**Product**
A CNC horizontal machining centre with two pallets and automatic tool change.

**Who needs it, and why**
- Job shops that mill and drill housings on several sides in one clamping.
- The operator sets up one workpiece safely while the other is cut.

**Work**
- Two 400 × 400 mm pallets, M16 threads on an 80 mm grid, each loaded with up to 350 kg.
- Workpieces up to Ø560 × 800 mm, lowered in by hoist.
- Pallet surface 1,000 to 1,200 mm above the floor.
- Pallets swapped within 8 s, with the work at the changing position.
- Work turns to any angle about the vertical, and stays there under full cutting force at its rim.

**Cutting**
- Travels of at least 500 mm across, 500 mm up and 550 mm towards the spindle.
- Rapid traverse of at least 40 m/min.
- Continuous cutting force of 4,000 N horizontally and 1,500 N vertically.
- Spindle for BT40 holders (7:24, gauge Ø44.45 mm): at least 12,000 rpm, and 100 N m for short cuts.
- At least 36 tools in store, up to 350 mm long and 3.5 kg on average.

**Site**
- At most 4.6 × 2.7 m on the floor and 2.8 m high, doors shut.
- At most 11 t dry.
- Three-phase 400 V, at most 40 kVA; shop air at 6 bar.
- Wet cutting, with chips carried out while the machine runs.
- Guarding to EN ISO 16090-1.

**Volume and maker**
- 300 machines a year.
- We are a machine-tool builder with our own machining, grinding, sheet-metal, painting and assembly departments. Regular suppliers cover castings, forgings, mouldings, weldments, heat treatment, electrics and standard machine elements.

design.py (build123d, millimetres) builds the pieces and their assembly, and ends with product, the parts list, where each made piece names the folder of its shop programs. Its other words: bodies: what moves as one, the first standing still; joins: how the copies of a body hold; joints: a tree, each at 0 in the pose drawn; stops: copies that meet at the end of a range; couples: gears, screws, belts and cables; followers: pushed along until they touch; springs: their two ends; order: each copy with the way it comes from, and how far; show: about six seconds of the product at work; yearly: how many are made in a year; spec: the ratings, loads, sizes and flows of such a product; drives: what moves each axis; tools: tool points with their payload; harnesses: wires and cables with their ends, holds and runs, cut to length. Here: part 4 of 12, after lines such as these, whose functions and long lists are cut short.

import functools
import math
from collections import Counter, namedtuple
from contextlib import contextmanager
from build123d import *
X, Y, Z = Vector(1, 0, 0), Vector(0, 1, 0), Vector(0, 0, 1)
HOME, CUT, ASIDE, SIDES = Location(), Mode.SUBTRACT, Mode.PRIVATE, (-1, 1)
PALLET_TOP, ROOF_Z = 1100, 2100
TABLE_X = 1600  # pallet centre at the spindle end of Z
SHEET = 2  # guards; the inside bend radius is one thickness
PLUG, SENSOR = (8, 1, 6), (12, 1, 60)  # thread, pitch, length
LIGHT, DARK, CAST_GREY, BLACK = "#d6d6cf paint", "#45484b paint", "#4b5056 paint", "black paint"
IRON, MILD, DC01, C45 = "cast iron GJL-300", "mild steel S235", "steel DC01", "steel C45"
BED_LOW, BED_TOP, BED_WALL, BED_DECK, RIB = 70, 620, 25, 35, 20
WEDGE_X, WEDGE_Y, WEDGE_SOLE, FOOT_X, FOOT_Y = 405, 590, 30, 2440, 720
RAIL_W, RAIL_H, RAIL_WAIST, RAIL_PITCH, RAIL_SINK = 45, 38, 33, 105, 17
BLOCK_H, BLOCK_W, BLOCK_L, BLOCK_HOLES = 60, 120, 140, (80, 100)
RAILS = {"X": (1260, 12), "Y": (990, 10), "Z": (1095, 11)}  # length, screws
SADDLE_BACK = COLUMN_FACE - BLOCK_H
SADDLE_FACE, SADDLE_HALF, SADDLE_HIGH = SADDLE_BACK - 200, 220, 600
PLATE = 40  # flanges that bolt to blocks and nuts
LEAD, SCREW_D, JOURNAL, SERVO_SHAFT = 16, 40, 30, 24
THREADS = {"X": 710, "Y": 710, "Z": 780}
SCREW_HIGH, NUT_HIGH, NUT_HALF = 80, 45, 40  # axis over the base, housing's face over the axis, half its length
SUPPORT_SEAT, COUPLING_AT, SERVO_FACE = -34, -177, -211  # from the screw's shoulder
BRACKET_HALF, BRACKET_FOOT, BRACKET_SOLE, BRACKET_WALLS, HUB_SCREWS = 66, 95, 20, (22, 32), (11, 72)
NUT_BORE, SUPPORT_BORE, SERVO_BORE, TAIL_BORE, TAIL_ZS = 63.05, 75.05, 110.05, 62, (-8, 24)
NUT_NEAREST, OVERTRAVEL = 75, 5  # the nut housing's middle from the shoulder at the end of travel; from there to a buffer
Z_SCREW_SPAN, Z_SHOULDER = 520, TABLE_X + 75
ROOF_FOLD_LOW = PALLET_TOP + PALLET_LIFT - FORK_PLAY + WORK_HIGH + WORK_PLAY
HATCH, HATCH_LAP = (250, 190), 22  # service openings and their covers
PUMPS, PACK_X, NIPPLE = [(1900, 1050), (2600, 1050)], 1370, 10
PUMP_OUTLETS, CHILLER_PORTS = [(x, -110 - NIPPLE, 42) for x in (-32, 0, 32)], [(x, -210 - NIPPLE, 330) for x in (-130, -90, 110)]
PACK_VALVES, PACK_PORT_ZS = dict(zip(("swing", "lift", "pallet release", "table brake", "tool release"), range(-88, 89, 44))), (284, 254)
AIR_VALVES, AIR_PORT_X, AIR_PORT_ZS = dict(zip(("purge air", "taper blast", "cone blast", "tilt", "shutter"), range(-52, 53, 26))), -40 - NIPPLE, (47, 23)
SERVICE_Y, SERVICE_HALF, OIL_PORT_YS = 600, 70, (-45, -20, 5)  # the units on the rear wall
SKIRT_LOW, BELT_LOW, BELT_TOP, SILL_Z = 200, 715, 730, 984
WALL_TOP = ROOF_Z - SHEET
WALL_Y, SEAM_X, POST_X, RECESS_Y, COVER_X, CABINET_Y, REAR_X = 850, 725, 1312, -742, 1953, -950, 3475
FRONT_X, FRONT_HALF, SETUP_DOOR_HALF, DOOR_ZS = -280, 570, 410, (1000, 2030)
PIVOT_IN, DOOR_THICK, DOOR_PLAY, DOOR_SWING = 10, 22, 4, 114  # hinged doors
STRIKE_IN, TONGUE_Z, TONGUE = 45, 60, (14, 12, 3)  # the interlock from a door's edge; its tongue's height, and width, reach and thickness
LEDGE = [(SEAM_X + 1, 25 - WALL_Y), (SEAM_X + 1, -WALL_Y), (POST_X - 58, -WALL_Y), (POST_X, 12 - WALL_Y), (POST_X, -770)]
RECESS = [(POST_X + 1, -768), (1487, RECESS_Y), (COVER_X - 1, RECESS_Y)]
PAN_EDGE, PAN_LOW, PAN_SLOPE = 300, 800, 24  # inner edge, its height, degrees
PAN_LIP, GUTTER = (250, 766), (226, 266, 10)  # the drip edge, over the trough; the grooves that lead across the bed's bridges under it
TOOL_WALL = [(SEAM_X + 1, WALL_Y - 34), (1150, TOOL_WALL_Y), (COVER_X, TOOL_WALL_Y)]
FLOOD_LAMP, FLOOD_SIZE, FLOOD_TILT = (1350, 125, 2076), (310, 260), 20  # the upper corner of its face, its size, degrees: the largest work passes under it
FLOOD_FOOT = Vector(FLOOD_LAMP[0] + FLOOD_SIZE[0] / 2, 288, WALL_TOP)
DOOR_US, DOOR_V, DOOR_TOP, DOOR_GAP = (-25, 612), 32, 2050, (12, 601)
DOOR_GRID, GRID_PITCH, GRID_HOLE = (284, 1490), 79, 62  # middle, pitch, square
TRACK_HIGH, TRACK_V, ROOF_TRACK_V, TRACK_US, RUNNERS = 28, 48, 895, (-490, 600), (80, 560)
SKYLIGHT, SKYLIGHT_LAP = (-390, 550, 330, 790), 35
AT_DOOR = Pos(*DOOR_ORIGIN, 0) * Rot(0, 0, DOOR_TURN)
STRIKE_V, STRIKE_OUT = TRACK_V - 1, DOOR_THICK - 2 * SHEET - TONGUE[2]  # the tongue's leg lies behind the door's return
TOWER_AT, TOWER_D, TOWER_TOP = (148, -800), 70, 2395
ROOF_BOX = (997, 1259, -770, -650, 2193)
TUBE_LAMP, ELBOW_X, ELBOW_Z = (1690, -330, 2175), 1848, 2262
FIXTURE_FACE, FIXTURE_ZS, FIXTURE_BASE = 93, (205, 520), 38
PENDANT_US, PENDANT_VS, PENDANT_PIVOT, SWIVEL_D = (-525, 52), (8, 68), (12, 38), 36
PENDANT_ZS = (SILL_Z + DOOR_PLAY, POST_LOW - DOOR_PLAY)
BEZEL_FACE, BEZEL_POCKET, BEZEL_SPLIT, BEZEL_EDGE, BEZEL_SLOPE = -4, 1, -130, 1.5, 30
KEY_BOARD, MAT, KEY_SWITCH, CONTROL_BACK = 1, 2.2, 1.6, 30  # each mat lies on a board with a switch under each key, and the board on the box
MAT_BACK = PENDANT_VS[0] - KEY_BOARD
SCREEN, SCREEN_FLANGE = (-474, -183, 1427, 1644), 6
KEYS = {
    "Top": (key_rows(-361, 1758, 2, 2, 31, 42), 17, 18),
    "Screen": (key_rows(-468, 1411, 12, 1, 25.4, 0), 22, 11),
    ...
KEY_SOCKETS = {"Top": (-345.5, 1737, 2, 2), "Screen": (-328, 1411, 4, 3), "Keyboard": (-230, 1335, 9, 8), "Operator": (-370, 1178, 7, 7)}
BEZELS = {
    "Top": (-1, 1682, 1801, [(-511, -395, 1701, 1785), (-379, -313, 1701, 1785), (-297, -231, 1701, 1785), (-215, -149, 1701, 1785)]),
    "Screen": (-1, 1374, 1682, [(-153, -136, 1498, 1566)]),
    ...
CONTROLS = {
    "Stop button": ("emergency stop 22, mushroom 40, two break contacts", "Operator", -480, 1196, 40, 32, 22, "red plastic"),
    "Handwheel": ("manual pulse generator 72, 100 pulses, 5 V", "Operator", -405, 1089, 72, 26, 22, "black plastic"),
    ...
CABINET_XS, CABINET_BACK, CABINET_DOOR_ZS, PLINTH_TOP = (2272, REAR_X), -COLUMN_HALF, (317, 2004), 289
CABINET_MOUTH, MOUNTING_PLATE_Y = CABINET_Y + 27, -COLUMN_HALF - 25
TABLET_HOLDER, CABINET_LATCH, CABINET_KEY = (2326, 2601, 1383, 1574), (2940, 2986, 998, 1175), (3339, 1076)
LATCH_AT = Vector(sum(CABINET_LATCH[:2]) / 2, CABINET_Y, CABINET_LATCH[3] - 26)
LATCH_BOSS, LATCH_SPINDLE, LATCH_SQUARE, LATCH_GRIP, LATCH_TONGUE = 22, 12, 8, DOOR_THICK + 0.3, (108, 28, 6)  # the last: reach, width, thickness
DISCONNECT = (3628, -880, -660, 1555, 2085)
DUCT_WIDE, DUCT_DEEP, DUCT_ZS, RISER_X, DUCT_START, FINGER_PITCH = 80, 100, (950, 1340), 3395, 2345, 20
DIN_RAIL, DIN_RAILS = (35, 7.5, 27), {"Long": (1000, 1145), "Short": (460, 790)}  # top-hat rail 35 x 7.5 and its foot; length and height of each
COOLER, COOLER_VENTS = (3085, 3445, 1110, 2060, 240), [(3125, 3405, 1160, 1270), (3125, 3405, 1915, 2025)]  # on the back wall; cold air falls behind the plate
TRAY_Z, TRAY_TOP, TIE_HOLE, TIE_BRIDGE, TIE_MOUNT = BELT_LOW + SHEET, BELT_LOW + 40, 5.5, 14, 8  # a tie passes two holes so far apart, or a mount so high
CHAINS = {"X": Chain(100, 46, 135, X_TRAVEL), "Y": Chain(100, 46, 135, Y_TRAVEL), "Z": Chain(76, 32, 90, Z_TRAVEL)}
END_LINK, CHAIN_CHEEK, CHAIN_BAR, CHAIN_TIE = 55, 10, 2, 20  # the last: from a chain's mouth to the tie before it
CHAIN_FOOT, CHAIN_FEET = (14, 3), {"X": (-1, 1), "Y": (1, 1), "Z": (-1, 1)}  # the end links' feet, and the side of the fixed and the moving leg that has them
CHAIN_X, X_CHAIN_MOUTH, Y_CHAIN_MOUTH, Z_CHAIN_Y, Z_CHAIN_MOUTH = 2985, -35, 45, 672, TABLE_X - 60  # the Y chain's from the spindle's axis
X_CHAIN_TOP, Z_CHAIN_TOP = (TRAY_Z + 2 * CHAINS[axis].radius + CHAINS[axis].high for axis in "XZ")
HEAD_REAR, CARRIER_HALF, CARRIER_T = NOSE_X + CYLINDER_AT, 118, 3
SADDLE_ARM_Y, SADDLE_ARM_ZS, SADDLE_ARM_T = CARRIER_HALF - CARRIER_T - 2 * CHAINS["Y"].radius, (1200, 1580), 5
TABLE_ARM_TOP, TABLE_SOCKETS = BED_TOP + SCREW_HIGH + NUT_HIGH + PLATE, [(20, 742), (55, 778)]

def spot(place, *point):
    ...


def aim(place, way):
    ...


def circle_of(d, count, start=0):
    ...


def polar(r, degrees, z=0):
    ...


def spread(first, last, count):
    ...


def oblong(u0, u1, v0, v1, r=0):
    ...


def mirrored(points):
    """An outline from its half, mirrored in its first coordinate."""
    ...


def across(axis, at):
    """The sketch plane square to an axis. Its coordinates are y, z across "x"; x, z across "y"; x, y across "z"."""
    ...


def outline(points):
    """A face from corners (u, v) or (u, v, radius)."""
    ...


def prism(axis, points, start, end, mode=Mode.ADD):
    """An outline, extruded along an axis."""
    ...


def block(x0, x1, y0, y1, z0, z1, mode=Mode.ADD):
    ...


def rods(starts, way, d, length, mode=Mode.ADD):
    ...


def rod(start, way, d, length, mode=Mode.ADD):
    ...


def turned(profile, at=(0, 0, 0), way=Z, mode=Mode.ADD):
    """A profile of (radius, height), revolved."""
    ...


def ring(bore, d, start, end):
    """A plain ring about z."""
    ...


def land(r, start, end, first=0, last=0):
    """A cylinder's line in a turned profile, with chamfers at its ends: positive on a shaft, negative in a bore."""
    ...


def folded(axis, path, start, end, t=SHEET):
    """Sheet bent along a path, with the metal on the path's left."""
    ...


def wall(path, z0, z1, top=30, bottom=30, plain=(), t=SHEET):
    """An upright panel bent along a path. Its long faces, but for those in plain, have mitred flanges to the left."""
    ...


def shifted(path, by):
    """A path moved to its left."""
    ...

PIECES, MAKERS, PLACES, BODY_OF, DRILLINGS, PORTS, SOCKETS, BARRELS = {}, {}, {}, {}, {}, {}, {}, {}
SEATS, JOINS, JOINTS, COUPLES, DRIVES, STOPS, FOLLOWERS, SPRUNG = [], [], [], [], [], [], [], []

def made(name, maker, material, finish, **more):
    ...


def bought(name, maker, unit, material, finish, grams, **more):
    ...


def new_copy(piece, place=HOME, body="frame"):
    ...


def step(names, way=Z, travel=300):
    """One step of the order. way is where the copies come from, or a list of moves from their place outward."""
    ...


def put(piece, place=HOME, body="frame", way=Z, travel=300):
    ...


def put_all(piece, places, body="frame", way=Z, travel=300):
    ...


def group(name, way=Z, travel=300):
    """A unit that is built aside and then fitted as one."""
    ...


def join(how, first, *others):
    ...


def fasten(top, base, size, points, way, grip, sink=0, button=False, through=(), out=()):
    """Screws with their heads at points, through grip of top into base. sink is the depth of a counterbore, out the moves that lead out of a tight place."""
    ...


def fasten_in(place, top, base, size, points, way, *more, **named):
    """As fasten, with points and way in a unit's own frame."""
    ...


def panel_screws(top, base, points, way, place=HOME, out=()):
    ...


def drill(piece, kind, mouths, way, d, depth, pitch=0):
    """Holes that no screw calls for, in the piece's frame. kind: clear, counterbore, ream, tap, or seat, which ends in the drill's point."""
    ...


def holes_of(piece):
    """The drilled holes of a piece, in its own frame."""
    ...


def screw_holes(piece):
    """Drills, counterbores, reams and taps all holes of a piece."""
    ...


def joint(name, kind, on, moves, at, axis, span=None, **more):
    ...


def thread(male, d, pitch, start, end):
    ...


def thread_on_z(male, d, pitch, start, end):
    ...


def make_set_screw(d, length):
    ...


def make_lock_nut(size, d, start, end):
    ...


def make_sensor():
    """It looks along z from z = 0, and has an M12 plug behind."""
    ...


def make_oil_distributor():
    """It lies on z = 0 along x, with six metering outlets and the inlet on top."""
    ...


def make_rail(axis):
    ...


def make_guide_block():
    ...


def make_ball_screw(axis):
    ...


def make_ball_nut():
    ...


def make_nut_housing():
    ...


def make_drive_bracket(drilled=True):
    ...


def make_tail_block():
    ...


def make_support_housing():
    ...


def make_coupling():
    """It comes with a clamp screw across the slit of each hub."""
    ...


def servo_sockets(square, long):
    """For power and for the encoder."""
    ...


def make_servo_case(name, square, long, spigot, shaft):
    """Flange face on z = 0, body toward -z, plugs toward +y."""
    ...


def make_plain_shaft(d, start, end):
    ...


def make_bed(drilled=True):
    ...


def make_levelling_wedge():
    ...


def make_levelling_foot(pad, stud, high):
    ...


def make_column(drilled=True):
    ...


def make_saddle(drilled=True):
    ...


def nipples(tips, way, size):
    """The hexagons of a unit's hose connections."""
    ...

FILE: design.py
def make_level_gauge():
    """Its stud points to -z, its tube along y."""
    with BuildPart() as gauge:
        rod((0, 0, 0), -Z, 20.96, 10)
        prism("z", circle_of(31, 6), 0, 30)
        rod((0, -35, 19), Y, 16, 335)
        rod((0, 0, -10), Z, 10, 29, CUT)
        rod((0, 0, 19), Y, 10, 300, CUT)
    return gauge.part


def make_power_pack():
    with BuildPart() as pack:
        block(-165, 165, -200, 200, 0, 5)
        prism("z", oblong(-135, 135, -200, 200, 10), 5, 230)
        turned([(0, 230), (100, 230), (100, 245), (85, 245), (85, 520, 20), (0, 520)], (0, 90, 0))
        block(-110, 110, -180, -90, 230, 300)  # manifold
        for x in PACK_VALVES.values():
            block(x - 19, x + 19, -195, -75, 300, 370)
        nipples([(x, -180 - NIPPLE, z) for x in PACK_VALVES.values() for z in PACK_PORT_ZS], -Y, 19)
        block(75, 125, 50, 130, 380, 470)  # terminal box
        screw_holes("Hydraulic power pack")
    return pack.part


def make_chiller():
    with BuildPart() as chiller:
        block(-205, 205, -210, 210, 0, 5)
        prism("z", oblong(-178, 178, -210, 210, 10), 5, 660)
        for z in range(320, 620, 30):
            block(-150, 150, 204, 210, z, z + 15, CUT)
        rod((0, 0, 660), -Z, 280, 6, CUT)
        nipples(CHILLER_PORTS, -Y, 19)
        screw_holes("Spindle chiller")
    return chiller.part


def make_service_unit(name, bowls):
    """A wall unit with bowls under its head. Its back lies on x = 0, and its valves and outlets reach through the wall."""
    half, deep, back = SERVICE_HALF, 2 * SERVICE_HALF / bowls, AIR_PORT_X + NIPPLE
    with BuildPart() as unit:
        block(0, SHEET, -half - 20, half + 20, -5, 75)
        block(back, deep + 5, -half, half, 0, 70)
        rods([(deep / 2 + 4, deep * (k + 0.5) - half, 0) for k in range(bowls)], -Z, deep - 8, 150)
        rods([(deep / 2 + 4, deep * (k + 0.5) - half, 70) for k in range(bowls)], Z, 42, 35)  # filler cap, or the knobs of dump valve and regulator
        if name == "Air unit":
            nipples([(AIR_PORT_X, y, z) for y in AIR_VALVES.values() for z in AIR_PORT_ZS], -X, 13)
            nipples([(35, half + NIPPLE, 35)], Y, 19)
        else:
            nipples([(AIR_PORT_X, y, 35) for y in OIL_PORT_YS], -X, 12)
        screw_holes(name)
    return unit.part


# ======== Guards


def door_xy(u, v):
    return tuple(spot(AT_DOOR, u, v, 0))[:2]


def cut_windows(windows):
    """windows: (axis, outline, place along that axis, or the first and last place), or (plane, outline) on a slanted face."""
    for axis, points, *places in windows:
        if places:
            prism(axis, points, places[0] - 5, places[-1] + 5, CUT)
        else:
            extrude(axis * outline(points), amount=5, both=True, mode=CUT)


def make_panel(name, path, z0, z1, windows=(), **flanges):
    """A wall or skirt."""
    with BuildPart() as panel:
        wall(path, z0, z1, **flanges)
        cut_windows(windows)
        screw_holes(name)
    return panel.part


def make_plate(name, axis, points, start, end, windows=(), bores=()):
    """A flat piece with windows (outlines) and bores (u, v, diameter)."""
    with BuildPart() as plate:
        prism(axis, points, start, end)
        for window in windows:
            prism(axis, window, start, end, CUT)
        for u, v, d in bores:
            with Locations(across(axis, (start + end) / 2).location * Pos(u, v)):
                Cylinder(d / 2, abs(end - start), mode=CUT)
        screw_holes(name)
    return plate.part


def make_bent(name, axis, path, start, end, t=SHEET, windows=()):
    """A strip with parallel bends."""
    with BuildPart() as strip:
        folded(axis, path, start, end, t)
        cut_windows(windows)
        screw_holes(name)
    return strip.part


def pan_z(y):
    return PAN_LOW + (abs(y) - PAN_EDGE) * math.tan(math.radians(PAN_SLOPE))


def pan_normal(side):
    return Vector(0, -side * math.sin(math.radians(PAN_SLOPE)), math.cos(math.radians(PAN_SLOPE)))


def make_chip_pan(name, side):
    """It covers one Z rail and screw, and sheds chips over the rail's cover into the trough. It butts against the walls, and a bead of polyurethane seals the seam."""
    seam = SHEET + 0.3
    rim, front = WALL_Y - seam - 0.8, FRONT_X + seam
    path = [(side * y, z) for y, z in ((rim, pan_z(rim)), (PAN_EDGE, PAN_LOW), PAN_LIP)][::side]
    slope = Plane((0, side * PAN_EDGE, PAN_LOW), x_dir=X, z_dir=pan_normal(side))
    corner = [(FRONT_X, FRONT_HALF - 4.2), (14.2, WALL_Y + 10), (FRONT_X, WALL_Y + 10)]
    edge = shifted(TOOL_WALL, -1.1) if side > 0 else [(x, -y) for x, y in (door_xy(-580, 67.4), door_xy(680, 67.4))]
    bay = [(SEAM_X - 3.5, WALL_Y), (SEAM_X - 3.5, edge[0][1]), *edge[side < 0:], (COVER_X + 20, WALL_Y)]
    with BuildPart() as pan:
        folded("x", path, front, COVER_X - 0.3)
        for trim in (corner, bay):
            flat = [(x, side * (y - PAN_EDGE) / pan_normal(side).Z) for x, y, *_ in trim]
            extrude(slope * outline(flat), amount=5, both=True, mode=CUT)
        screw_holes(name)
    return pan.part


def make_roof(name, rim, seam, side, windows=(), bores=()):
    """A flat roof that lies to a side of its edge at x = seam, where a fold turned down carries it from wall to wall."""
    with BuildPart() as roof:
        prism("z", rim, WALL_TOP, ROOF_Z)
        block(seam, seam + side * 2 * SHEET, -WALL_Y, WALL_Y, WALL_TOP, ROOF_Z, CUT)
        folded("y", [(seam + side * 10, ROOF_Z), (seam, ROOF_Z), (seam, ROOF_FOLD_LOW)][::side], 35 - WALL_Y, WALL_Y - 35)
        for window in windows:
            prism("z", window, WALL_TOP, ROOF_Z, CUT)
        for x, y, d in bores:
            rod((x, y, WALL_TOP), Z, d, SHEET, CUT)
        screw_holes(name)
    return roof.part

def make_sill_plate():
    """In the door's frame."""
    rim = [(SEAM_X + 1, -500), *LEDGE[1:], *RECESS[1:], (COVER_X - 1, -500)]
    with BuildPart() as sill:
        folded("x", [(66, SILL_Z - 80), (66, SILL_Z), (-200, SILL_Z)], -600, 700)
        prism("z", [tuple(spot(AT_DOOR.inverse(), x, y, 0))[:2] for x, y in rim], 0, SILL_Z, Mode.INTERSECT)
        screw_holes("Sill plate")
    return sill.part


def make_door_frame():
    with BuildPart() as jambs:
        folded("x", [(0, WALL_TOP), (0, SILL_Z), (26, SILL_Z)], -12, 657)
        block(*DOOR_GAP, -1, 5, SILL_Z + 56, ROOF_Z, CUT)
        screw_holes("Door frame")
    return jambs.part


def make_operator_door():
    """Leaf and roof leaf in one, so that a crane can reach the table."""
    (u0, u1), low, high = DOOR_US, SILL_Z + TRACK_HIGH, ROOF_Z + TRACK_HIGH + SHEET
    far = ROOF_TRACK_V + 25
    with BuildPart() as door:
        folded("x", [(far, high), (270, high), (DOOR_V, DOOR_TOP), (DOOR_V, low), (DOOR_V + 30, low)], u0 + 4, u1 - 4)
        folded("z", [(u0, DOOR_V + 25), (u0, DOOR_V), (u1, DOOR_V), (u1, DOOR_V + 25)], low + 6, DOOR_TOP - 8)
        prism("z", [(-620, 150), (u0, 150), (u0, 275), (u0 + 5, 275), (u0 + 5, far), (-620, far)], high - SHEET, high)
        with BuildSketch(across("y", DOOR_V)):  # the guard grid in front of the pane
            with Locations(DOOR_GRID), GridLocations(GRID_PITCH, GRID_PITCH, 4, 9):
                RectangleRounded(GRID_HOLE, GRID_HOLE, 4)
        extrude(amount=5, both=True, mode=CUT)
        prism("z", oblong(*SKYLIGHT, 10), high - SHEET, high, CUT)
        block(u1 - SHEET, u1, STRIKE_V - TONGUE[0] / 2, DOOR_V + 25, SILL_Z + TONGUE_Z - TONGUE[2] - 1, SILL_Z + TONGUE_Z + TONGUE[2] + 1, CUT)
        screw_holes("Operator door")
    return door.part


def make_door_runner():
    with BuildPart() as runner:
        block(-30, 30, -12, 12, 4, TRACK_HIGH)
        prism("x", mirrored([(5.1, 0), (5.1, 7.9), (7.6, 9.9), (7.6, 15.1)]), -30, 30, CUT)
        screw_holes("Door runner")
    return runner.part


def make_bow_handle(name, long, reach, d):
    """It stands on z = 0, along x."""
    half = long / 2
    with BuildPart() as handle:
        with BuildLine():
            FilletPolyline((-half, 0, 0), (-half, 0, reach), (half, 0, reach), (half, 0, 0), radius=0.8 * d)
        with BuildSketch():
            with Locations((-half, 0)):
                RectangleRounded(0.8 * d, d, 0.3 * d)
        sweep()
        screw_holes(name)
    return handle.part


def make_door_lock():
    with BuildPart() as lock:
        prism("x", [(DOOR_V, 1462), (DOOR_V, 1550), (DOOR_V - 28, 1530), (DOOR_V - 28, 1462)], 532, 592)
        rod((562, DOOR_V - 28, 1500), -Y, 18, 3)
        screw_holes("Door lock")
    return lock.part


def make_hinged_door(name, wide, high, hand=1, window=None, bores=()):
    """A tray with its face on y = 0, from its hinge edge at x = 0 toward hand."""
    x0, x1 = sorted((0, hand * wide))
    with BuildPart() as door:
        wall([(x0, DOOR_THICK), (x0, 0), (x1, 0), (x1, DOOR_THICK)], 0, high, DOOR_THICK, DOOR_THICK)
        if window:
            prism("y", oblong(hand * window[0], hand * window[1], *window[2:], 4), -1, 5, CUT)
        for x, z, d in bores:
            rod((x, 0, z), Y, d, SHEET, CUT)
        screw_holes(name)
    return door.part


def make_door_interlock():
    """It stands on z = 0, where its cable leaves it; the door shuts against y = 0."""
    with BuildPart() as switch:
        prism("z", oblong(-20, 20, 0, 30, 3), 0, 110)
        block(-TONGUE[0] / 2 - 2, TONGUE[0] / 2 + 2, 0, TONGUE[1] + 2, TONGUE_Z - 1, TONGUE_Z + TONGUE[2] + 1, CUT)  # slot for the door's tongue
        screw_holes("Door interlock")
    return switch.part


def make_pivot_socket(d):
    r = d / 2
    with BuildPart() as socket:
        turned([(r - 1.45, -10), (r, -10), (r, 0), (r + 3, 0), (r + 3, 2), (r - 1.45, 2)])
    return socket.part


def make_pivot_pin(d, shank, bore=0):
    """It turns in a socket of diameter d; its shank is pressed into the door."""
    r = d / 2
    with BuildPart() as pin:
        turned([(bore / 2, -9), *land(r - 1.5, -9, 2), *land(r + 3, 2, DOOR_PLAY), *land(shank / 2, DOOR_PLAY, 12), (bore / 2, 12)])
    return pin.part


# ======== Lamps and fittings


def make_tower_base():
    with BuildPart() as base:
        turned([(0, 0), (40, 0), (40, 28), (TOWER_D / 2, 32), (TOWER_D / 2, TOWER_TOP - ROOF_Z - 128), (0, TOWER_TOP - ROOF_Z - 128)])
        screw_holes("Tower base")
    return base.part


def make_roof_box():
    x0, x1, y0, y1, top = ROOF_BOX
    with BuildPart() as box:
        prism("z", oblong(x0 + 3, x1 - 3, y0 + 3, y1 - 3, 8), ROOF_Z, top - 14)
        prism("z", oblong(x0, x1, y0, y1, 10), top - 14, top)
        for x in (x0 + 18, x1 - 18):  # toggle latches
            block(x - 7, x + 7, y0 - 7, y0 + 4, top - 52, top - 4)
        block(x0 + 95, x0 + 150, y0 - 12, y0 + 4, ROOF_Z + 5, top - 55)
        rod((x0 + 122, y0 + 4, top - 28), -Y, 16, 18)
        screw_holes("Roof box")
    return box.part


def make_lamp_bracket():
    x, y, z = TUBE_LAMP
    with BuildPart() as bracket:
        folded("x", [(y, z + 33), (y, ROOF_Z), (y + 45, ROOF_Z)], x - 25, COVER_X - 5, 3)
        block(x - 30, COVER_X - 70, y - 1, y + 50, ROOF_Z, z - 33, CUT)  # the door's roof leaf passes under it
        block(ELBOW_X - 10, COVER_X, y - 1, y + 5, z + 5, z + 40, CUT)
        screw_holes("Lamp bracket")
    return bracket.part


def make_tube_lamp():
    with BuildPart() as lamp:
        turned([(0, 0), (35, 0), (35, 50), (31, 50), (31, 430), (35, 430), (35, 460), (0, 460)])
        screw_holes("Tube lamp")
    return lamp.part


def make_shower_valve():
    _, y, z = TUBE_LAMP
    with BuildPart() as valve:
        block(ELBOW_X - 18, ELBOW_X + 58, y - 36, y, z - 33, z - 1)
        rod((ELBOW_X, y - 18, z - 1), -Z, 20.96, 14, CUT)  # G1/2 port
        screw_holes("Shower valve")
    return valve.part


def make_hose_elbow():
    high = ELBOW_Z - TUBE_LAMP[2] + 1
    with BuildPart() as elbow:
        rod((0, 0, -12), Z, 20.96, high + 24)
        for z0, z1 in ((0, 28), (42, 56)):
            prism("z", circle_of(31, 6), z0, z1)
        rod((0, 0, high), -X, 19, 90)
        prism("x", [(y, high + z) for y, z in circle_of(29, 6)], -42, -22)
        rod((-46, 0, high), -X, 25, 44)
        rod((-90, 0, high), X, 20, 30, CUT)
    return elbow.part


def make_hose(points, ways, d, lead=30):
    """A hose through points, with a straight end at each fitting."""
    start, end = Vector(*points[0]), Vector(*points[-1])
    with BuildPart() as hose:
        with BuildLine():
            Line(start - ways[0] * lead, start)
            Spline(*points, tangents=ways)
            Line(end, end + ways[1] * lead)
        with BuildSketch(Plane(start - ways[0] * lead, z_dir=ways[0])):
            Circle(d / 2)
            Circle(0.3 * d, mode=CUT)
        sweep()
    return hose.part


def make_shower_nozzle():
    """A bulkhead fitting with a jointed nozzle; the roof's top lies on z = 0."""
    links = [(r, 16 * k + z) for k in range(1, 13) for r, z in ((6, 0), (10, 9))]
    with BuildPart() as nozzle:
        turned([(0, -40), (12.5, -40), (12.5, -10), (17, -10), (17, -SHEET), (12.5, -SHEET), (12.5, 40), (10, 40), (10, 10), (0, 10)])
        turned([(0, 0), (6, 0), *links, (4, 235), (0, 235)], (0, 0, -28), Vector(-0.15, -0.98, -0.08))
    return nozzle.part


def make_flood_lamp():
    long, wide = FLOOD_SIZE
    with BuildPart() as lamp:
        face = Plane(Pos(*FLOOD_LAMP) * Rot(-FLOOD_TILT, 0, 0))
        extrude(face * outline(oblong(0, long, 0, wide, 8)), amount=22)
        loft([face.offset(22) * outline(oblong(30, long - 30, 70, 240)), face.offset(55) * outline(oblong(80, long - 80, 110, 200))])
        loft([face * outline(oblong(35, long - 35, 35, 220)), face.offset(18) * outline(oblong(120, long - 120, 100, 160))], mode=CUT)
        block(FLOOD_FOOT.X - 45, FLOOD_FOOT.X + 45, FLOOD_FOOT.Y - 18, FLOOD_FOOT.Y + 18, WALL_TOP - 45, WALL_TOP)
        screw_holes("Flood lamp")
    return lamp.part


# ======== Fixture


def make_fixture_stand():
    with BuildPart() as stand:
        prism("z", oblong(-150, 55, -150, 150, 15), 0, FIXTURE_BASE)
        for s in SIDES:
            block(-105, 18, s * 48, s * 102, FIXTURE_BASE, FIXTURE_ZS[0])
            block(55, 97, s * 62, s * 130, 0, FIXTURE_BASE - 4)  # clamping lugs
            block(-100, -60, s * 150, s * 182, 0, FIXTURE_BASE - 4)
        block(-140, FIXTURE_FACE - 38, -105, 105, *FIXTURE_ZS)
        block(0, FIXTURE_FACE - 4, -102, 102, FIXTURE_ZS[0] - 10, FIXTURE_ZS[0])
        rods([(x, s * 132, FIXTURE_BASE) for x in (-132, 37) for s in SIDES], Z, 18, 12)
    return stand.part


def make_fixture_plate():
    face, middle = FIXTURE_FACE, sum(FIXTURE_ZS) / 2

    def lozenge(tip, shoulder, half):
        return mirrored([(shoulder, middle - half, 8), (tip, middle, 8), (shoulder, middle + half, 8)])

    with BuildPart() as work:
        block(face - 38, face, -225, 225, *FIXTURE_ZS)
        prism("x", lozenge(213, 155, 127), face, face + 8)
        prism("x", lozenge(188, 135, 106), face - 14, face + 8, CUT)
        rods([(face, y, middle + z) for y, z in circle_of(190, 4)], -X, 16, 30, CUT)
        rods([(face + 8, y, middle + s * 117) for y in spread(-130, 130, 6) for s in SIDES], -X, 6, 14, CUT)
    return work.part


def make_fixture_hood():
    low = FIXTURE_ZS[1]
    with BuildPart() as hood:
        block(-200, -25, -152, 152, low, low + 265)
        block(-200, -27, -150, 150, low + 2, low + 263, CUT)
    return hood.part


# ======== Pendant


def mat_outline(word, margin):
    us, zs = zip(*KEYS[word][0])
    wide, high = KEYS[word][1] / 2 + margin, KEYS[word][2] / 2 + margin
    return oblong(min(us) - wide, max(us) + wide, min(zs) - high, max(zs) + high, 2)


def key_shapes(word, play, start, end, mode):
    middles, wide, high = KEYS[word]
    with BuildSketch(across("y", end)) as keys:
        with Locations(*middles):
            RectangleRounded(wide + play, high + play, 2)
    extrude(keys.sketch, amount=end - start, mode=mode)


def key_recesses(word, mode):
    """Each key hangs on a thin web over its switch."""
    key_shapes(word, 1.2, MAT_BACK - KEY_SWITCH, MAT_BACK, mode)


def control_bores(word):
    return [(u, z, d + 2) for _, bezel, u, z, _, _, d, _ in CONTROLS.values() if word in (bezel, None)]


def control_openings(word):
    """Where the controls pass a mat and its board: one at the left edge is a notch."""
    edge = mat_outline(word, 2)[0][0]
    return [oblong(u - d if u - d < edge else u - d / 2, u + d / 2, z - d / 2, z + d / 2, d / 2) for u, z, d in control_bores(word)]


def bezel_us(word):
    return (PENDANT_US[0], BEZEL_SPLIT - 1) if BEZELS[word][0] < 0 else (BEZEL_SPLIT + 1, 0)


def make_bezel(word):
    _, z0, z1, pockets = BEZELS[word]
    back, slope = PENDANT_VS[0], (BEZEL_POCKET - BEZEL_FACE) * math.tan(math.radians(BEZEL_SLOPE))
    with BuildPart() as bezel:
        prism("y", oblong(*bezel_us(word), z0 + 0.5, z1 - 0.5, 3), BEZEL_FACE, back)
        chamfer(bezel.edges().group_by(Axis.Y)[0], BEZEL_EDGE)
        for u0, u1, low, high in pockets:
            loft([across("y", v) * outline(oblong(u0 + e, u1 - e, low + e, high - e, 5 - e)) for v, e in ((BEZEL_FACE, 0), (BEZEL_POCKET, slope))], mode=CUT)
        if word == "Screen":
            prism("y", oblong(*SCREEN, 3), BEZEL_FACE, back, CUT)
        if word in KEYS:
            prism("y", mat_outline(word, 2.2), MAT_BACK - MAT, back, CUT)
            key_shapes(word, 0.6, BEZEL_FACE, back, CUT)
        screw_holes(f"{word} bezel")
    return bezel.part


def make_key_mat(word):
    with BuildPart() as mat:
        prism("y", mat_outline(word, 2), MAT_BACK - MAT, MAT_BACK)
        key_shapes(word, 0, BEZEL_FACE - 2 * (word in ("Screen", "Keyboard")), MAT_BACK, Mode.ADD)
        key_recesses(word, CUT)
        for opening in control_openings(word):
            prism("y", opening, MAT_BACK - MAT, MAT_BACK, CUT)
    return mat.part


def make_key_board(word):
    with BuildPart() as board:
        prism("z", mat_outline(word, 2), 0, KEY_BOARD)
        for opening in control_openings(word):
            prism("z", opening, 0, KEY_BOARD, CUT)
    return board.part


def make_control(head, high, d):
    """It seats on z = 0."""
    with BuildPart() as control:
        turned([(0, -CONTROL_BACK), (d / 2, -CONTROL_BACK), (d / 2, 0), (head / 2, 0), (head / 2, 0.2 * high), (0.42 * head, 0.25 * high), (0.42 * head, 0.5 * high), (head / 2, 0.55 * high),
                (head / 2, high, 0.3 * high), (0, high)])
    return control.part


def make_screen():
    u0, u1, z0, z1 = SCREEN
    inside = PENDANT_VS[0] + SHEET
    with BuildPart() as screen:
        prism("y", oblong(u0 + 0.5, u1 - 0.5, z0 + 0.5, z1 - 0.5, 3), 2, inside)
        block(u0 - 16, u1 + 16, inside, inside + SCREEN_FLANGE, z0, z1)
        block(u0, u1, inside, inside + 35, z0, z1)
        screw_holes("Screen")
    return screen.part


def make_pendant_box():
    (u0, u1), (v0, v1) = PENDANT_US, PENDANT_VS
    with BuildPart() as box:
        folded("z", [(u0, v1 - SHEET), (u0, v0), (u1, v0), (u1, v1 - SHEET)], *PENDANT_ZS)
        prism("y", oblong(*SCREEN, 3), v0, v0 + SHEET, CUT)
        for u, z, d in control_bores(None):
            rod((u, v0, z), Y, d, SHEET, CUT)
        for u, z, *lines in KEY_SOCKETS.values():
            prism("y", oblong(u - sum(lines) - 12, u + sum(lines) + 12, z - 7, z + 7, 2), v0, v0 + SHEET, CUT)
        screw_holes("Pendant box")
    return box.part


# ======== Cabinet


def make_device(name, wide, high, deep, sections, on_rail):
    """A unit with the mounting plate on y = 0: it clips on a rail, or has a lug above and below."""
    rail_wide, rail_high, _ = DIN_RAIL
    with BuildPart() as device:
        prism("z", oblong(0, wide, -deep, -2 * on_rail, 2), 0, high)
        if on_rail:
            block(0, wide, -rail_high, 1.05 - rail_high, (high - rail_wide) / 2, (high + rail_wide) / 2, CUT)
            block(0, wide, -rail_high, 0, (high - rail_wide) / 2 + 0.8, (high + rail_wide) / 2 - 0.8, CUT)
        else:
            block(0, wide, -SHEET, 0, -20, high + 20)
        middles = [(k + 0.5) * wide / sections for k in range(sections)]
        for z in (0, 0.85 * high):  # steps with the terminals' screws
            block(0, wide, -deep, 0.2 * deep - deep, z, z + 0.15 * high, CUT)
            rods([(x, 0.2 * deep - deep, z + 0.075 * high) for x in spread(6, wide - 6, wide // 12)], Y, 6, 4, CUT)
        with Locations(*[(x, -deep, high / 2) for x in middles]):
            Box(wide / sections - 6, 3, 0.6 * high, mode=CUT)
        screw_holes(name)
    return device.part


def make_din_rail(name, long):
    wide, high, foot = DIN_RAIL
    half = [(foot / 2, 0), (foot / 2, 1 - high), (wide / 2, 1 - high), (wide / 2, -high), (foot / 2 - 1, -high), (foot / 2 - 1, -1)]
    with BuildPart() as rail:
        prism("x", [(y, z) for z, y in mirrored(half)], 0, long)
        screw_holes(name)
    return rail.part


def make_duct(name, long, gaps):
    """A slotted duct with its lid, along x. gaps: (side, from, to), where its fingers are broken out."""
    half = DUCT_WIDE / 2
    with BuildPart() as duct:
        prism("x", oblong(-DUCT_DEEP, 0, -half, half, 2), 0, long)
        block(0, long, SHEET - DUCT_DEEP, -SHEET, SHEET - half, half - SHEET, CUT)
        with Locations(*[(x, -DUCT_DEEP / 2, 0) for x in range(FINGER_PITCH // 2, long - 5, FINGER_PITCH)]):
            Box(8, DUCT_DEEP - 20, DUCT_WIDE, mode=CUT)
        for side, start, end in gaps:
            block(start, end, 10 - DUCT_DEEP, -10, 0, side * half, CUT)
        rods([(hole.mouth.X, -DUCT_DEEP, 0) for hole in holes_of(name)], Y, 12, SHEET, CUT)
        screw_holes(name)
    return duct.part


def make_cabinet_cooler():
    x0, x1, z0, z1, deep = COOLER
    face = CABINET_BACK + deep
    with BuildPart() as cooler:
        prism("z", [(x0, CABINET_BACK), (x1, CABINET_BACK), (x1, face, 15), (x0, face, 15)], z0, z1)
        for vent in COOLER_VENTS:  # the inner circuit's grilles
            for z in spread(vent[2] + 35, vent[3] - 15, 4):
                block(vent[0] + 10, vent[1] - 10, CABINET_BACK, CABINET_BACK + 6, z - 5, z + 5, CUT)
        for z in range(z0 + 50, z0 + 290, 24):
            block(x0 + 40, x1 - 40, face - 6, face, z, z + 12, CUT)
        for r in range(30, 120, 20):  # the outer fan's guard
            turned(oblong(r, r + 12, 0, 6), ((x0 + x1) / 2, face, z1 - 170), -Y, CUT)
        screw_holes("Cabinet cooler")
    return cooler.part


def make_grommet(axis, opening, start, end, bores):
    """A rubber entry with a lip on each side of a wall. bores: (u, v, diameter)."""
    u0, u1, v0, v1 = opening
    r = (v1 - v0) / 2
    with BuildPart() as grommet:
        prism(axis, oblong(*opening, r), start, end)
        for at in (start - 3, end):
            prism(axis, oblong(u0 - 4, u1 + 4, v0 - 4, v1 + 4, r + 4), at, at + 3)
        for u, v, d in bores:
            with Locations(across(axis, start).location * Pos(u, v)):
                Cylinder(d / 2, 20, mode=CUT)
    return grommet.part


def make_cabinet_seal():
    """The doors' flanges press 2 into it above and below.  The interlocks stand in its gap."""
    (x0, x1), z0, z1, face = CABINET_XS, CABINET_DOOR_ZS[0] - DOOR_PLAY, CABINET_DOOR_ZS[1] + DOOR_PLAY, CABINET_Y + DOOR_THICK
    with BuildPart() as seal:
        prism("y", oblong(x0 + 27, x1 - 27, z0, z1), face - 2, CABINET_MOUTH)
        prism("y", oblong(x0 + 27, x1 - 27, z0 + 14, z1 - 14), CABINET_Y + SHEET - 0.5, CABINET_MOUTH)
        prism("y", oblong(x0 + 39, x1 - 39, z0 + 14, z1 - 14), CABINET_Y, CABINET_MOUTH, CUT)
        block((x0 + x1) / 2 - 68, (x0 + x1) / 2 + 68, face - 2, CABINET_MOUTH, z0, z0 + 15, CUT)
    return seal.part


def make_tablet_holder():
    x0, x1, z0, z1 = TABLET_HOLDER
    x, z, face = (x0 + x1) / 2, (z0 + z1) / 2, CABINET_Y - 25
    with BuildPart() as holder:
        prism("y", oblong(*TABLET_HOLDER, 3), face, CABINET_Y)
        prism("y", oblong(x0 + 24, x1 - 24, z0 + 23, z1 - 23, 5), face, CABINET_Y - 5, CUT)
        for s in SIDES:
            slot = [(24, 58), (63, 58), (63, -58), (24, -58), (24, -51), (54, -51), (54, 51), (24, 51)]
            prism("y", [(x + s * u, z + v, 1.5) for u, v in slot], face, CABINET_Y, CUT)
            prism("y", oblong(x + s * 94, x + s * 108, z - 16, z + 16, 2), face, CABINET_Y, CUT)
        prism("y", oblong(x - 14, x + 14, z + 56, z + 70, 2), face, CABINET_Y, CUT)
        rod((x, face, z), Y, 36, 25, CUT)
        rod((x, face, z - 64), Y, 13, 25, CUT)
        screw_holes("Tablet holder")
    return holder.part


def make_cabinet_latch():
    with BuildPart() as latch:
        prism("y", oblong(*CABINET_LATCH, 4), CABINET_Y - 8, CABINET_Y)
        rod((LATCH_AT.X, CABINET_Y, CABINET_LATCH[2] + 28), -Y, 20, 18)  # lock cylinder
        rod(LATCH_AT, Y, LATCH_BOSS, DOOR_THICK)
        rod(LATCH_AT - Y * 8, Y, LATCH_SPINDLE + 0.1, 8 + DOOR_THICK, CUT)
        screw_holes("Cabinet latch")
    return latch.part


def latch_square(play=0):
    half = (LATCH_SQUARE + play) / 2
    return oblong(LATCH_AT.X - half, LATCH_AT.X + half, LATCH_AT.Z - half, LATCH_AT.Z + half, 1)


def make_latch_handle():
    x0, x1, z0, z1 = CABINET_LATCH
    with BuildPart() as handle:
        prism("y", oblong(x0 + 9, x1 - 9, z0 + 48, z1 - 10, 12), CABINET_Y - 15, CABINET_Y - 8.1)
        turned([(0, -18), *land(10, -18, -10), *land(LATCH_SPINDLE / 2, -10, LATCH_GRIP), (0, LATCH_GRIP)], LATCH_AT, Y)
        prism("y", latch_square(), CABINET_Y, CABINET_Y + LATCH_GRIP + LATCH_TONGUE[2] - 0.5)
        screw_holes("Latch handle")
    return handle.part


def make_latch_tongue():
    """It turns in behind the left door's flange, which that door's interlock bolts to the cabinet."""
    reach, wide, thick = LATCH_TONGUE
    x, y, z = LATCH_AT + Y * LATCH_GRIP
    with BuildPart() as tongue:
        prism("y", oblong(x - reach, x + wide / 2, z - wide / 2, z + wide / 2, wide / 2), y, y + thick)
        prism("y", latch_square(0.2), y, y + thick, CUT)
    return tongue.part


def make_disconnect():
    x, y0, y1, z0, z1 = DISCONNECT
    with BuildPart() as box:
        prism("z", oblong(REAR_X, x, y0, y1, 4), z0, z1)
        prism("z", oblong(x, x + 24, y0 - 8, y1 + 8, 4), z0 - 16, z1 + 20)  # door
        block(REAR_X, x, y0 - 6, y1 + 6, z1 - 12, z1 + 4)  # drip hood
        rods([(x - 6, y0 - 5, z - 22) for z in (z0 + 72, z1 - 72)], Z, 16, 44)  # hinges
        for d in (62, 36):  # knock-outs
            turned(oblong(d / 2 - 2, d / 2, 0, 1), (x - 59, y0, z0 + 60), Y, CUT)
        block(x + 24, x + 50, y1 - 60, y1 - 35, z0 + 120, z0 + 300)  # handle
        screw_holes("Disconnect switch")
    return box.part


# ======== Cable trays, energy chains and their arms


def make_tray(name, floor, walls):
    """walls: (axis along it, place across, side that the floor lies on, from, to)."""
    with BuildPart() as tray:
        prism("z", floor, BELT_LOW, TRAY_Z)
        for axis, at, side, start, end in walls:
            prism(axis, oblong(at - side, at + side * 6, BELT_LOW, TRAY_Z), start - SHEET, end + SHEET, CUT)
            folded(axis, [(at, TRAY_TOP), (at, BELT_LOW), (at + side * 10, BELT_LOW)][::side], start, end)
        screw_holes(name)
    return tray.part


def make_tie_mount():
    """It takes two bundles along x."""
    with BuildPart() as mount:
        prism("z", oblong(-8, 8, -19, 19, 4), 0, TIE_MOUNT)
        block(-3, 3, -19, 19, 3, TIE_MOUNT - 2.5, CUT)
        block(-3, 3, -2, 2, 3, TIE_MOUNT, CUT)
        rod((0, 0, 0), -Z, 6, 8)
    return mount.part


def make_energy_chain(axis, legs):
    """Its bend lies about z; the fixed leg runs toward -x below it, the moving leg above."""
    wide, high, radius, _ = CHAINS[axis]

    def band(half):
        outer, inner = radius + half, radius - half
        return [(-legs[0], -outer), (outer, -outer, outer), (outer, outer, outer), (-legs[1], outer), (-legs[1], inner), (inner, inner, inner), (inner, -inner, inner), (-legs[0], -inner)]

    pins = [Pos(polar(radius, turn)) * Rot(0, 0, turn + 90) for turn in spread(-90, 90, round(math.pi * radius / high) + 1)[1:-1]]
    pins += [Pos(-x, s * radius) for s, leg in zip(SIDES, legs) for x in range(0, int(leg) - END_LINK + 1, high)]
    with BuildPart() as chain:
        prism("z", band(high / 2), -wide / 2, wide / 2)
        prism("z", band(high / 2 - CHAIN_BAR), CHAIN_CHEEK - wide / 2, wide / 2 - CHAIN_CHEEK, CUT)
        with Locations(*pins):
            Box(0.6 * high, 2 * high, wide - 2 * CHAIN_CHEEK, mode=CUT)  # between the cross bars
            with GridLocations(1, high, 1, 2):  # between the links
                Box(3, high / 2, wide, mode=CUT)
            with Locations(*[(0, 0, s * wide / 2) for s in SIDES]):
                Cylinder(high / 6, 4, mode=CUT)
        for leg, s, side in zip(legs, SIDES, CHAIN_FEET[axis]):
            for z in (-wide / 2, wide / 2 - CHAIN_CHEEK):
                block(-leg - CHAIN_FOOT[0], -leg, *sorted(s * radius + side * (high / 2 - t) for t in (0, CHAIN_FOOT[1])), z, z + CHAIN_CHEEK)
        screw_holes(f"{axis} energy chain")
    return chain.part


def make_saddle_arm():
    """It reaches through the column's window, and carries the X chain's moving end and the Y chain's fixed end."""
    y, (low, top), t, (x0, x1) = SADDLE_ARM_Y, SADDLE_ARM_ZS, SADDLE_ARM_T, [CHAIN_X + 90 * s for s in SIDES]
    with BuildPart() as arm:
        folded("z", [(SADDLE_BACK + 30, y + t), (SADDLE_BACK, y + t), (SADDLE_BACK, 2 - SADDLE_HALF)], low, top - 3 * t, t)
        prism("y", [(SADDLE_BACK + 20, low), (x0 - 60, low, 20), (x0, X_CHAIN_TOP + 40), (x1, X_CHAIN_TOP + 40), (x1, top - 3 * t), (SADDLE_BACK + 20, top - 3 * t)], y, y + t)
        folded("x", [(y + 32, top), (y, top), (y, top - 30)], SADDLE_BACK + 80, x1, t)
        folded("x", [(y, X_CHAIN_TOP + 40), (y, X_CHAIN_TOP), (X_CHAIN_MOUTH + END_LINK - 10, X_CHAIN_TOP)], x0, x1, t)
        block(x0 + 40, x1 - 40, y, X_CHAIN_MOUTH - 2 * CHAIN_TIE, X_CHAIN_TOP, X_CHAIN_TOP + 110, CUT)
        for start, end in ((2450, 2590), (2660, 2930)):
            prism("y", oblong(start, end, low + 70, top - 140, 25), y, y + t, CUT)
        screw_holes("Saddle arm")
    return arm.part


def make_head_carrier():
    """A trough on the head's rear face: it takes the lines from the Y chain to the spindle. z = 0 is the spindle's axis."""
    half, t, end, top = CARRIER_HALF, CARRIER_T, CHAIN_X + 60, Y_CHAIN_MOUTH + END_LINK - 10
    with BuildPart() as carrier:
        folded("x", [(-half, top), (-half, -half), (half, -half), (half, top)], HEAD_REAR + 3 * t, end, t)
        for s in SIDES:
            rise = [(CHAIN_X - 150, -60, 20), (CHAIN_X - 60, top)] if s > 0 else [(end, -60), (end, top)]
            prism("y", [(HEAD_REAR, top), (HEAD_REAR, 54), (HEAD_REAR + 100, 54), (HEAD_REAR + 400, -60, 20), *rise], s * (half - t), s * half, CUT)
            folded("z", [(HEAD_REAR + 20, s * half), (HEAD_REAR, s * half), (HEAD_REAR, s * 91)][::s], -54, 54, t)
            prism("x", oblong(s * 80, s * (half - 7), -12, 12, 4), HEAD_REAR, HEAD_REAR + t, CUT)  # round the coolant port
        screw_holes("Head carrier")
    return carrier.part


def make_table_arm():
    """It carries the Z chain's moving end."""
    upright, t = Z_CHAIN_Y - CHAINS["Z"].wide / 2 - 6, 4
    with BuildPart() as arm:
        folded("x", [(Z_SCREW_SPAN - 25, TABLE_ARM_TOP), (upright, TABLE_ARM_TOP), (upright, Z_CHAIN_TOP), (upright + 88, Z_CHAIN_TOP)], Z_CHAIN_MOUTH - END_LINK + 10, TABLE_X + NUT_HALF, t)
        prism("z", oblong(TABLE_X - 20, TABLE_X + 60, Z_SCREW_SPAN + 25, upright + 100, 6), TABLE_ARM_TOP, Z_CHAIN_TOP + t, CUT)
        screw_holes("Table arm")
    return arm.part


# ======== Entries of the parts list for plain sheet pieces

part = functools.partial


def plate(name, axis, points, start, end, material=DC01, finish=LIGHT, **more):
    made(name, part(make_plate, name, axis, points, start, end, **more), material, finish)
    return name


def bent(name, axis, path, start, end, t=SHEET, material=DC01, finish=LIGHT, windows=()):
    made(name, part(make_bent, name, axis, path, start, end, t, windows), material, finish)
    return name


def panel(name, path, z0, z1, windows=(), **flanges):
    made(name, part(make_panel, name, path, z0, z1, windows, **flanges), DC01, LIGHT)
    return name


def hatch_opening(u, v, lap=0):
    """A service opening about its middle, or with lap its cover."""
    return oblong(*[at + s * (size / 2 + lap) for at, size in zip((u, v), HATCH) for s in SIDES], 10)


def fit_hatch(base, place):
    """place lies on the outer face of base: z outward, x along the opening."""
    cover = put("Hatch cover", place, way=aim(place, Z), travel=20)
    panel_screws(cover, base, [(s * (HATCH[0] + HATCH_LAP) / 2, 0, SHEET) for s in SIDES], -Z, place)


def pane(name, axis, u0, u1, v0, v1, start, finish="clear"):
    """A 6 mm pane that laps its opening by 15 all round; it is bonded in with polyurethane."""
    return plate(name, axis, oblong(u0 - 15, u1 + 15, v0 - 15, v1 + 15, 8), start, start + 6, "PC", finish)

# ======== Bed and linear axes

made("Bed", make_bed, IRON, CAST_GREY)
made("Column", make_column, IRON, CAST_GREY)
made("Saddle", make_saddle, IRON, CAST_GREY)
made("Drive bracket", make_drive_bracket, IRON, CAST_GREY)
made("Nut housing", make_nut_housing, C45, "blackened steel")
made("Tail block", make_tail_block, C45, "blackened steel")
bought("Levelling wedge", make_levelling_wedge, "levelling wedge 200 x 120 x 70, bolted, 4500 kg", "cast iron", "grey paint", 10500)
bought("Levelling foot", part(make_levelling_foot, 150, 36, 196), "levelling foot 150, stud M36 x 2, 6000 kg", C45, "grey paint", 6200,
       threads=[thread(True, 36, 2, [0, 0, 47], [0, 0, 182])])
SUPPORT = "fixed screw support FK30, flange 117, pilot 75"
bought("Support housing", make_support_housing, SUPPORT, C45, "blackened steel", 1470)
bought("Support inner", part(ring, JOURNAL, 45, -66, 0), SUPPORT, "bearing steel", "ground steel", 253)
bought("Screw lock nut", part(make_lock_nut, JOURNAL, 45, -86, -66), "precision lock nut M30 x 1.5", C45, "blackened steel", 140,
       threads=[thread(False, 30, 1.5, [0, 0, -86], [0, 0, -66])])
bought("Coupling", make_coupling, "bellows coupling 60 N m, 66 x 83, bore 24, slit clamp hubs with their M8 screws", "aluminium hubs, stainless steel bellows", "aluminium", 590)
for word, ends in (("Long", (-9, NUT_NEAREST - NUT_HALF - 11 - OVERTRAVEL)), ("Short", (2 * TAIL_ZS[0], -1))):
    bought(f"{word} buffer", part(ring, 46, TAIL_BORE + 0.3, *ends), f"buffer ring 62 x 46 x {ends[1] - ends[0]}", "rubber PU", "#c8862b rubber", round(1.6 * (ends[1] - ends[0])))
bought("Dowel pin", part(make_plain_shaft, 16.02, -25, 25), "hardened dowel pin 16 m6 x 50, steel, ISO 8734", "bearing steel", "ground steel", 79)
bought("Oil distributor", make_oil_distributor, "metering oil distributor, six outlets for tube 4", "brass", "brass", 380)
bought("Taper plug", part(make_set_screw, PLUG[0], PLUG[2]), "socket plug M8 x 1 x 6 with taper thread, steel", C45, "blackened steel", 2,
       threads=[thread_on_z(True, *PLUG[:2], 0, -PLUG[2])])
for sensor_name, unit in (("Proximity switch", "inductive sensor M12, flush, 2 mm, PNP 24 V, plug M12"), ("Speed sensor", "gear tooth sensor M12, two tracks and index, 5 V, plug M12"),
                          ("Ram switch", "inductive sensor M12 for cylinders, 500 bar, 4 mm, PNP 24 V, plug M12")):
    bought(sensor_name, make_sensor, unit, "brass", "chrome", 28, threads=[thread_on_z(True, *SENSOR[:2], 0, 14 - SENSOR[2])])


def bearing(name, unit, bore, d, wide, grams):
    """A rolling bearing, as its two rings."""
    race = (bore + d) / 2
    bought(f"{name} outer", part(ring, race + 0.1, d, 0, wide), unit, "bearing steel", "ground steel", round(0.6 * grams))
    bought(f"{name} inner", part(ring, bore, race, 0, wide), unit, "bearing steel", "ground steel", round(0.4 * grams))


def put_pair(fixed, moving, place, on, body, way=Z, travel=300):
    """The fixed and the moving part of a bought unit."""
    return step([new_copy(fixed, place, on), new_copy(moving, place, body)], way, travel)


def servo(name, unit, square, long, spigot, shaft, reach, grams):
    SOCKETS[f"{name} case"] = servo_sockets(square, long)
    bought(f"{name} case", part(make_servo_case, f"{name} case", square, long, spigot, shaft), unit, "aluminium and steel", BLACK, grams[0])
    bought(f"{name} shaft", part(make_plain_shaft, shaft, -0.7 * long, reach), unit, C45, "steel", grams[1])


bearing("Tail bearing", "sealed deep groove bearing 30 x 62 x 16", 30, 62, 16, 200)
servo("Feed servo", "feed servo motor 130, 3 kW, 14.3 N m, 4000 rpm top, 400 V, absolute encoder", 130, 208, 110, SERVO_SHAFT, 65, (9920, 750))
servo("Braked servo", "feed servo motor 130, 3 kW, 14.3 N m, 4000 rpm top, 400 V, absolute encoder, 24 V brake", 130, 236, 110, SERVO_SHAFT, 65, (11870, 810))
GUIDE, BALL_SCREW = "heavy profile rail and carriage ball 45, flanged, cut to length", "ball screw and nut 40 x 16, ground, 52 kN, with its ends machined to length"
bought("Guide block", make_guide_block, GUIDE, "bearing steel", "ground steel", 2790)
bought("Ball nut", make_ball_nut, BALL_SCREW, "bearing steel", "grey steel", 1632)

for axis_name, (rail_long, _) in RAILS.items():
    bought(f"{axis_name} rail", part(make_rail, axis_name), GUIDE, "bearing steel", "ground steel", round(10.4 * rail_long))
    bought(f"Ball screw {THREADS[axis_name]}", part(make_ball_screw, axis_name), BALL_SCREW, "bearing steel", "bright steel", 9 * THREADS[axis_name] + 740,
           threads=[thread(True, 30, 1.5, [0, 0, -90], [0, 0, -64])])


def fit_guide(axis, place, base, slide, stations):
    """A rail on base with its two blocks, which belong to the body slide."""
    long, count = RAILS[axis]
    rail = new_copy(f"{axis} rail", place, BODY_OF[base])
    blocks = [new_copy("Guide block", place * Pos(s, 0, 0), slide) for s in stations]
    step([rail], aim(place, Z), 150)
    reach = RAIL_PITCH * (count - 1) / 2
    fasten_in(place, rail, base, "M12x40", [(s, 0, RAIL_H - RAIL_SINK) for s in spread(-reach, reach, count)], -Z, RAIL_H - RAIL_SINK, RAIL_SINK)
    for carriage, s in zip(blocks[::-1], stations[::-1]):
        step([carriage], aim(place, -X), long / 2 + s + BLOCK_L / 2 + 5)
    return blocks


def bolt_to_blocks(slide, blocks, sink=0):
    for carriage in blocks:
        heads = [(i * BLOCK_HOLES[0] / 2, j * BLOCK_HOLES[1] / 2, BLOCK_H + PLATE) for i in SIDES for j in SIDES]
        fasten_in(PLACES[carriage], slide, carriage, "M12x60", heads, -Z, PLATE, sink)


def bolt_to_nut(slide, housing, sink=0):
    fasten_in(PLACES[housing], slide, housing, "M12x60", [(42 * s, NUT_HIGH + PLATE, z) for s in SIDES for z in (-26, 6)], -Y, PLATE, sink)


def fit_distributor(base, place):
    """It meters oil to the blocks and nuts of one slide. place is in the frame of base."""
    place = PLACES[base] * place
    fasten_in(place, put("Oil distributor", place, BODY_OF[base], aim(place, Z), 20), base, "M6x20", [(55 * s, 0, 10) for s in SIDES], -Z, 10, 6)


def fit_feed(axis, name, place, base, slide, nut_at, motor="Feed servo", nut_turn=0, plug_turn=0):
    """A feed drive. place has z along the screw from its shoulder and y up from base. Gives the nut housing and the motor's two parts."""
    on, along, up, long = BODY_OF[base], aim(place, Z), aim(place, Y), THREADS[axis]
    at_nut, at_motor = place * Pos(0, 0, nut_at) * Rot(0, 0, nut_turn), place * Pos(0, 0, SERVO_FACE) * Rot(0, 0, plug_turn)
    with group(f"{name} drive", up, 200):
        bracket = put("Drive bracket", place, on)
        support, inner = put_pair("Support housing", "Support inner", place, on, name, along, 50)
        fasten_in(place, support, bracket, "M10x40", [(x, y, SUPPORT_SEAT + 21) for x, y in circle_of(95, 4, 45)], -Z, 21, 11)
        join("press", support, put("Long buffer", place, on, along, 20))
        with group(f"{name} and nut", along, 140):
            screw, nut = step([new_copy(f"Ball screw {long}", place, name), new_copy("Ball nut", at_nut, slide)])
            housing = put("Nut housing", at_nut, slide, -along, nut_at + 180)
            fasten_in(at_nut, nut, housing, "M8x25", [(x, y, NUT_HALF + 14) for x, y in circle_of(78, 4, 45)], -Z, 14)
        put("Screw lock nut", place, name, [along * -65, up * 120])
        coupling = put("Coupling", place * Pos(0, 0, COUPLING_AT) * Rot(0, 0, 90), name, -along, 130)
        case, shaft = put_pair(f"{motor} case", f"{motor} shaft", at_motor, on, name, -along, 80)
        fasten_in(at_motor, case, bracket, "M8x25", [(x, y, -12) for x, y in circle_of(145, 4, 45)], Z, 12)
        buffer = put("Short buffer", place * Pos(0, 0, long), on, along, 50)
        outer_ring, inner_ring = put_pair("Tail bearing outer", "Tail bearing inner", place * Pos(0, 0, long), on, name, along, 40)
        tail = put("Tail block", place * Pos(0, 0, long), on, along, 50)
    sole = BRACKET_SOLE - SCREW_HIGH
    fasten_in(place, bracket, base, "M12x40", [(81 * s, sole, z) for s in SIDES for z in (SUPPORT_SEAT - 26, SERVO_FACE + 26)], -Y, BRACKET_SOLE)
    fasten_in(place, tail, base, "M12x40", [(60 * s, sole, long + sum(TAIL_ZS) / 2) for s in SIDES], -Y, BRACKET_SOLE)
    join("clamp", coupling, screw, shaft)
    join("press", screw, inner_ring)
    join("press", tail, outer_ring, buffer)
    joint(name, "hinge", on, name, place.position, along)
    way = {"X": Y, "Y": Z, "Z": -X}[axis]
    COUPLES.append({"follows": name, "drive": f"{axis.lower()} axis", "ratio": -round(way.dot(along)) * 360 / LEAD, "between": [screw, nut], "unit": True})
    return housing, [case, shaft]


bed = put("Bed")
for side in SIDES:
    wedge = put("Levelling wedge", Pos(WEDGE_X, side * WEDGE_Y, 0) * Rot(0, 0, 90 + 90 * side), way=Y * side)
    fasten(bed, wedge, "M20x55", [(WEDGE_X, side * WEDGE_Y, BED_LOW + WEDGE_SOLE)], -Z, WEDGE_SOLE)
put_all("Levelling foot", [Pos(FOOT_X, side * FOOT_Y, 0) for side in SIDES], way=-Z, travel=200)
drill("Bed", "tap", [(FOOT_X, side * FOOT_Y, BED_LOW + 30) for side in SIDES], Z, 36, 80, 2)

z_blocks, z_feeds = [], []
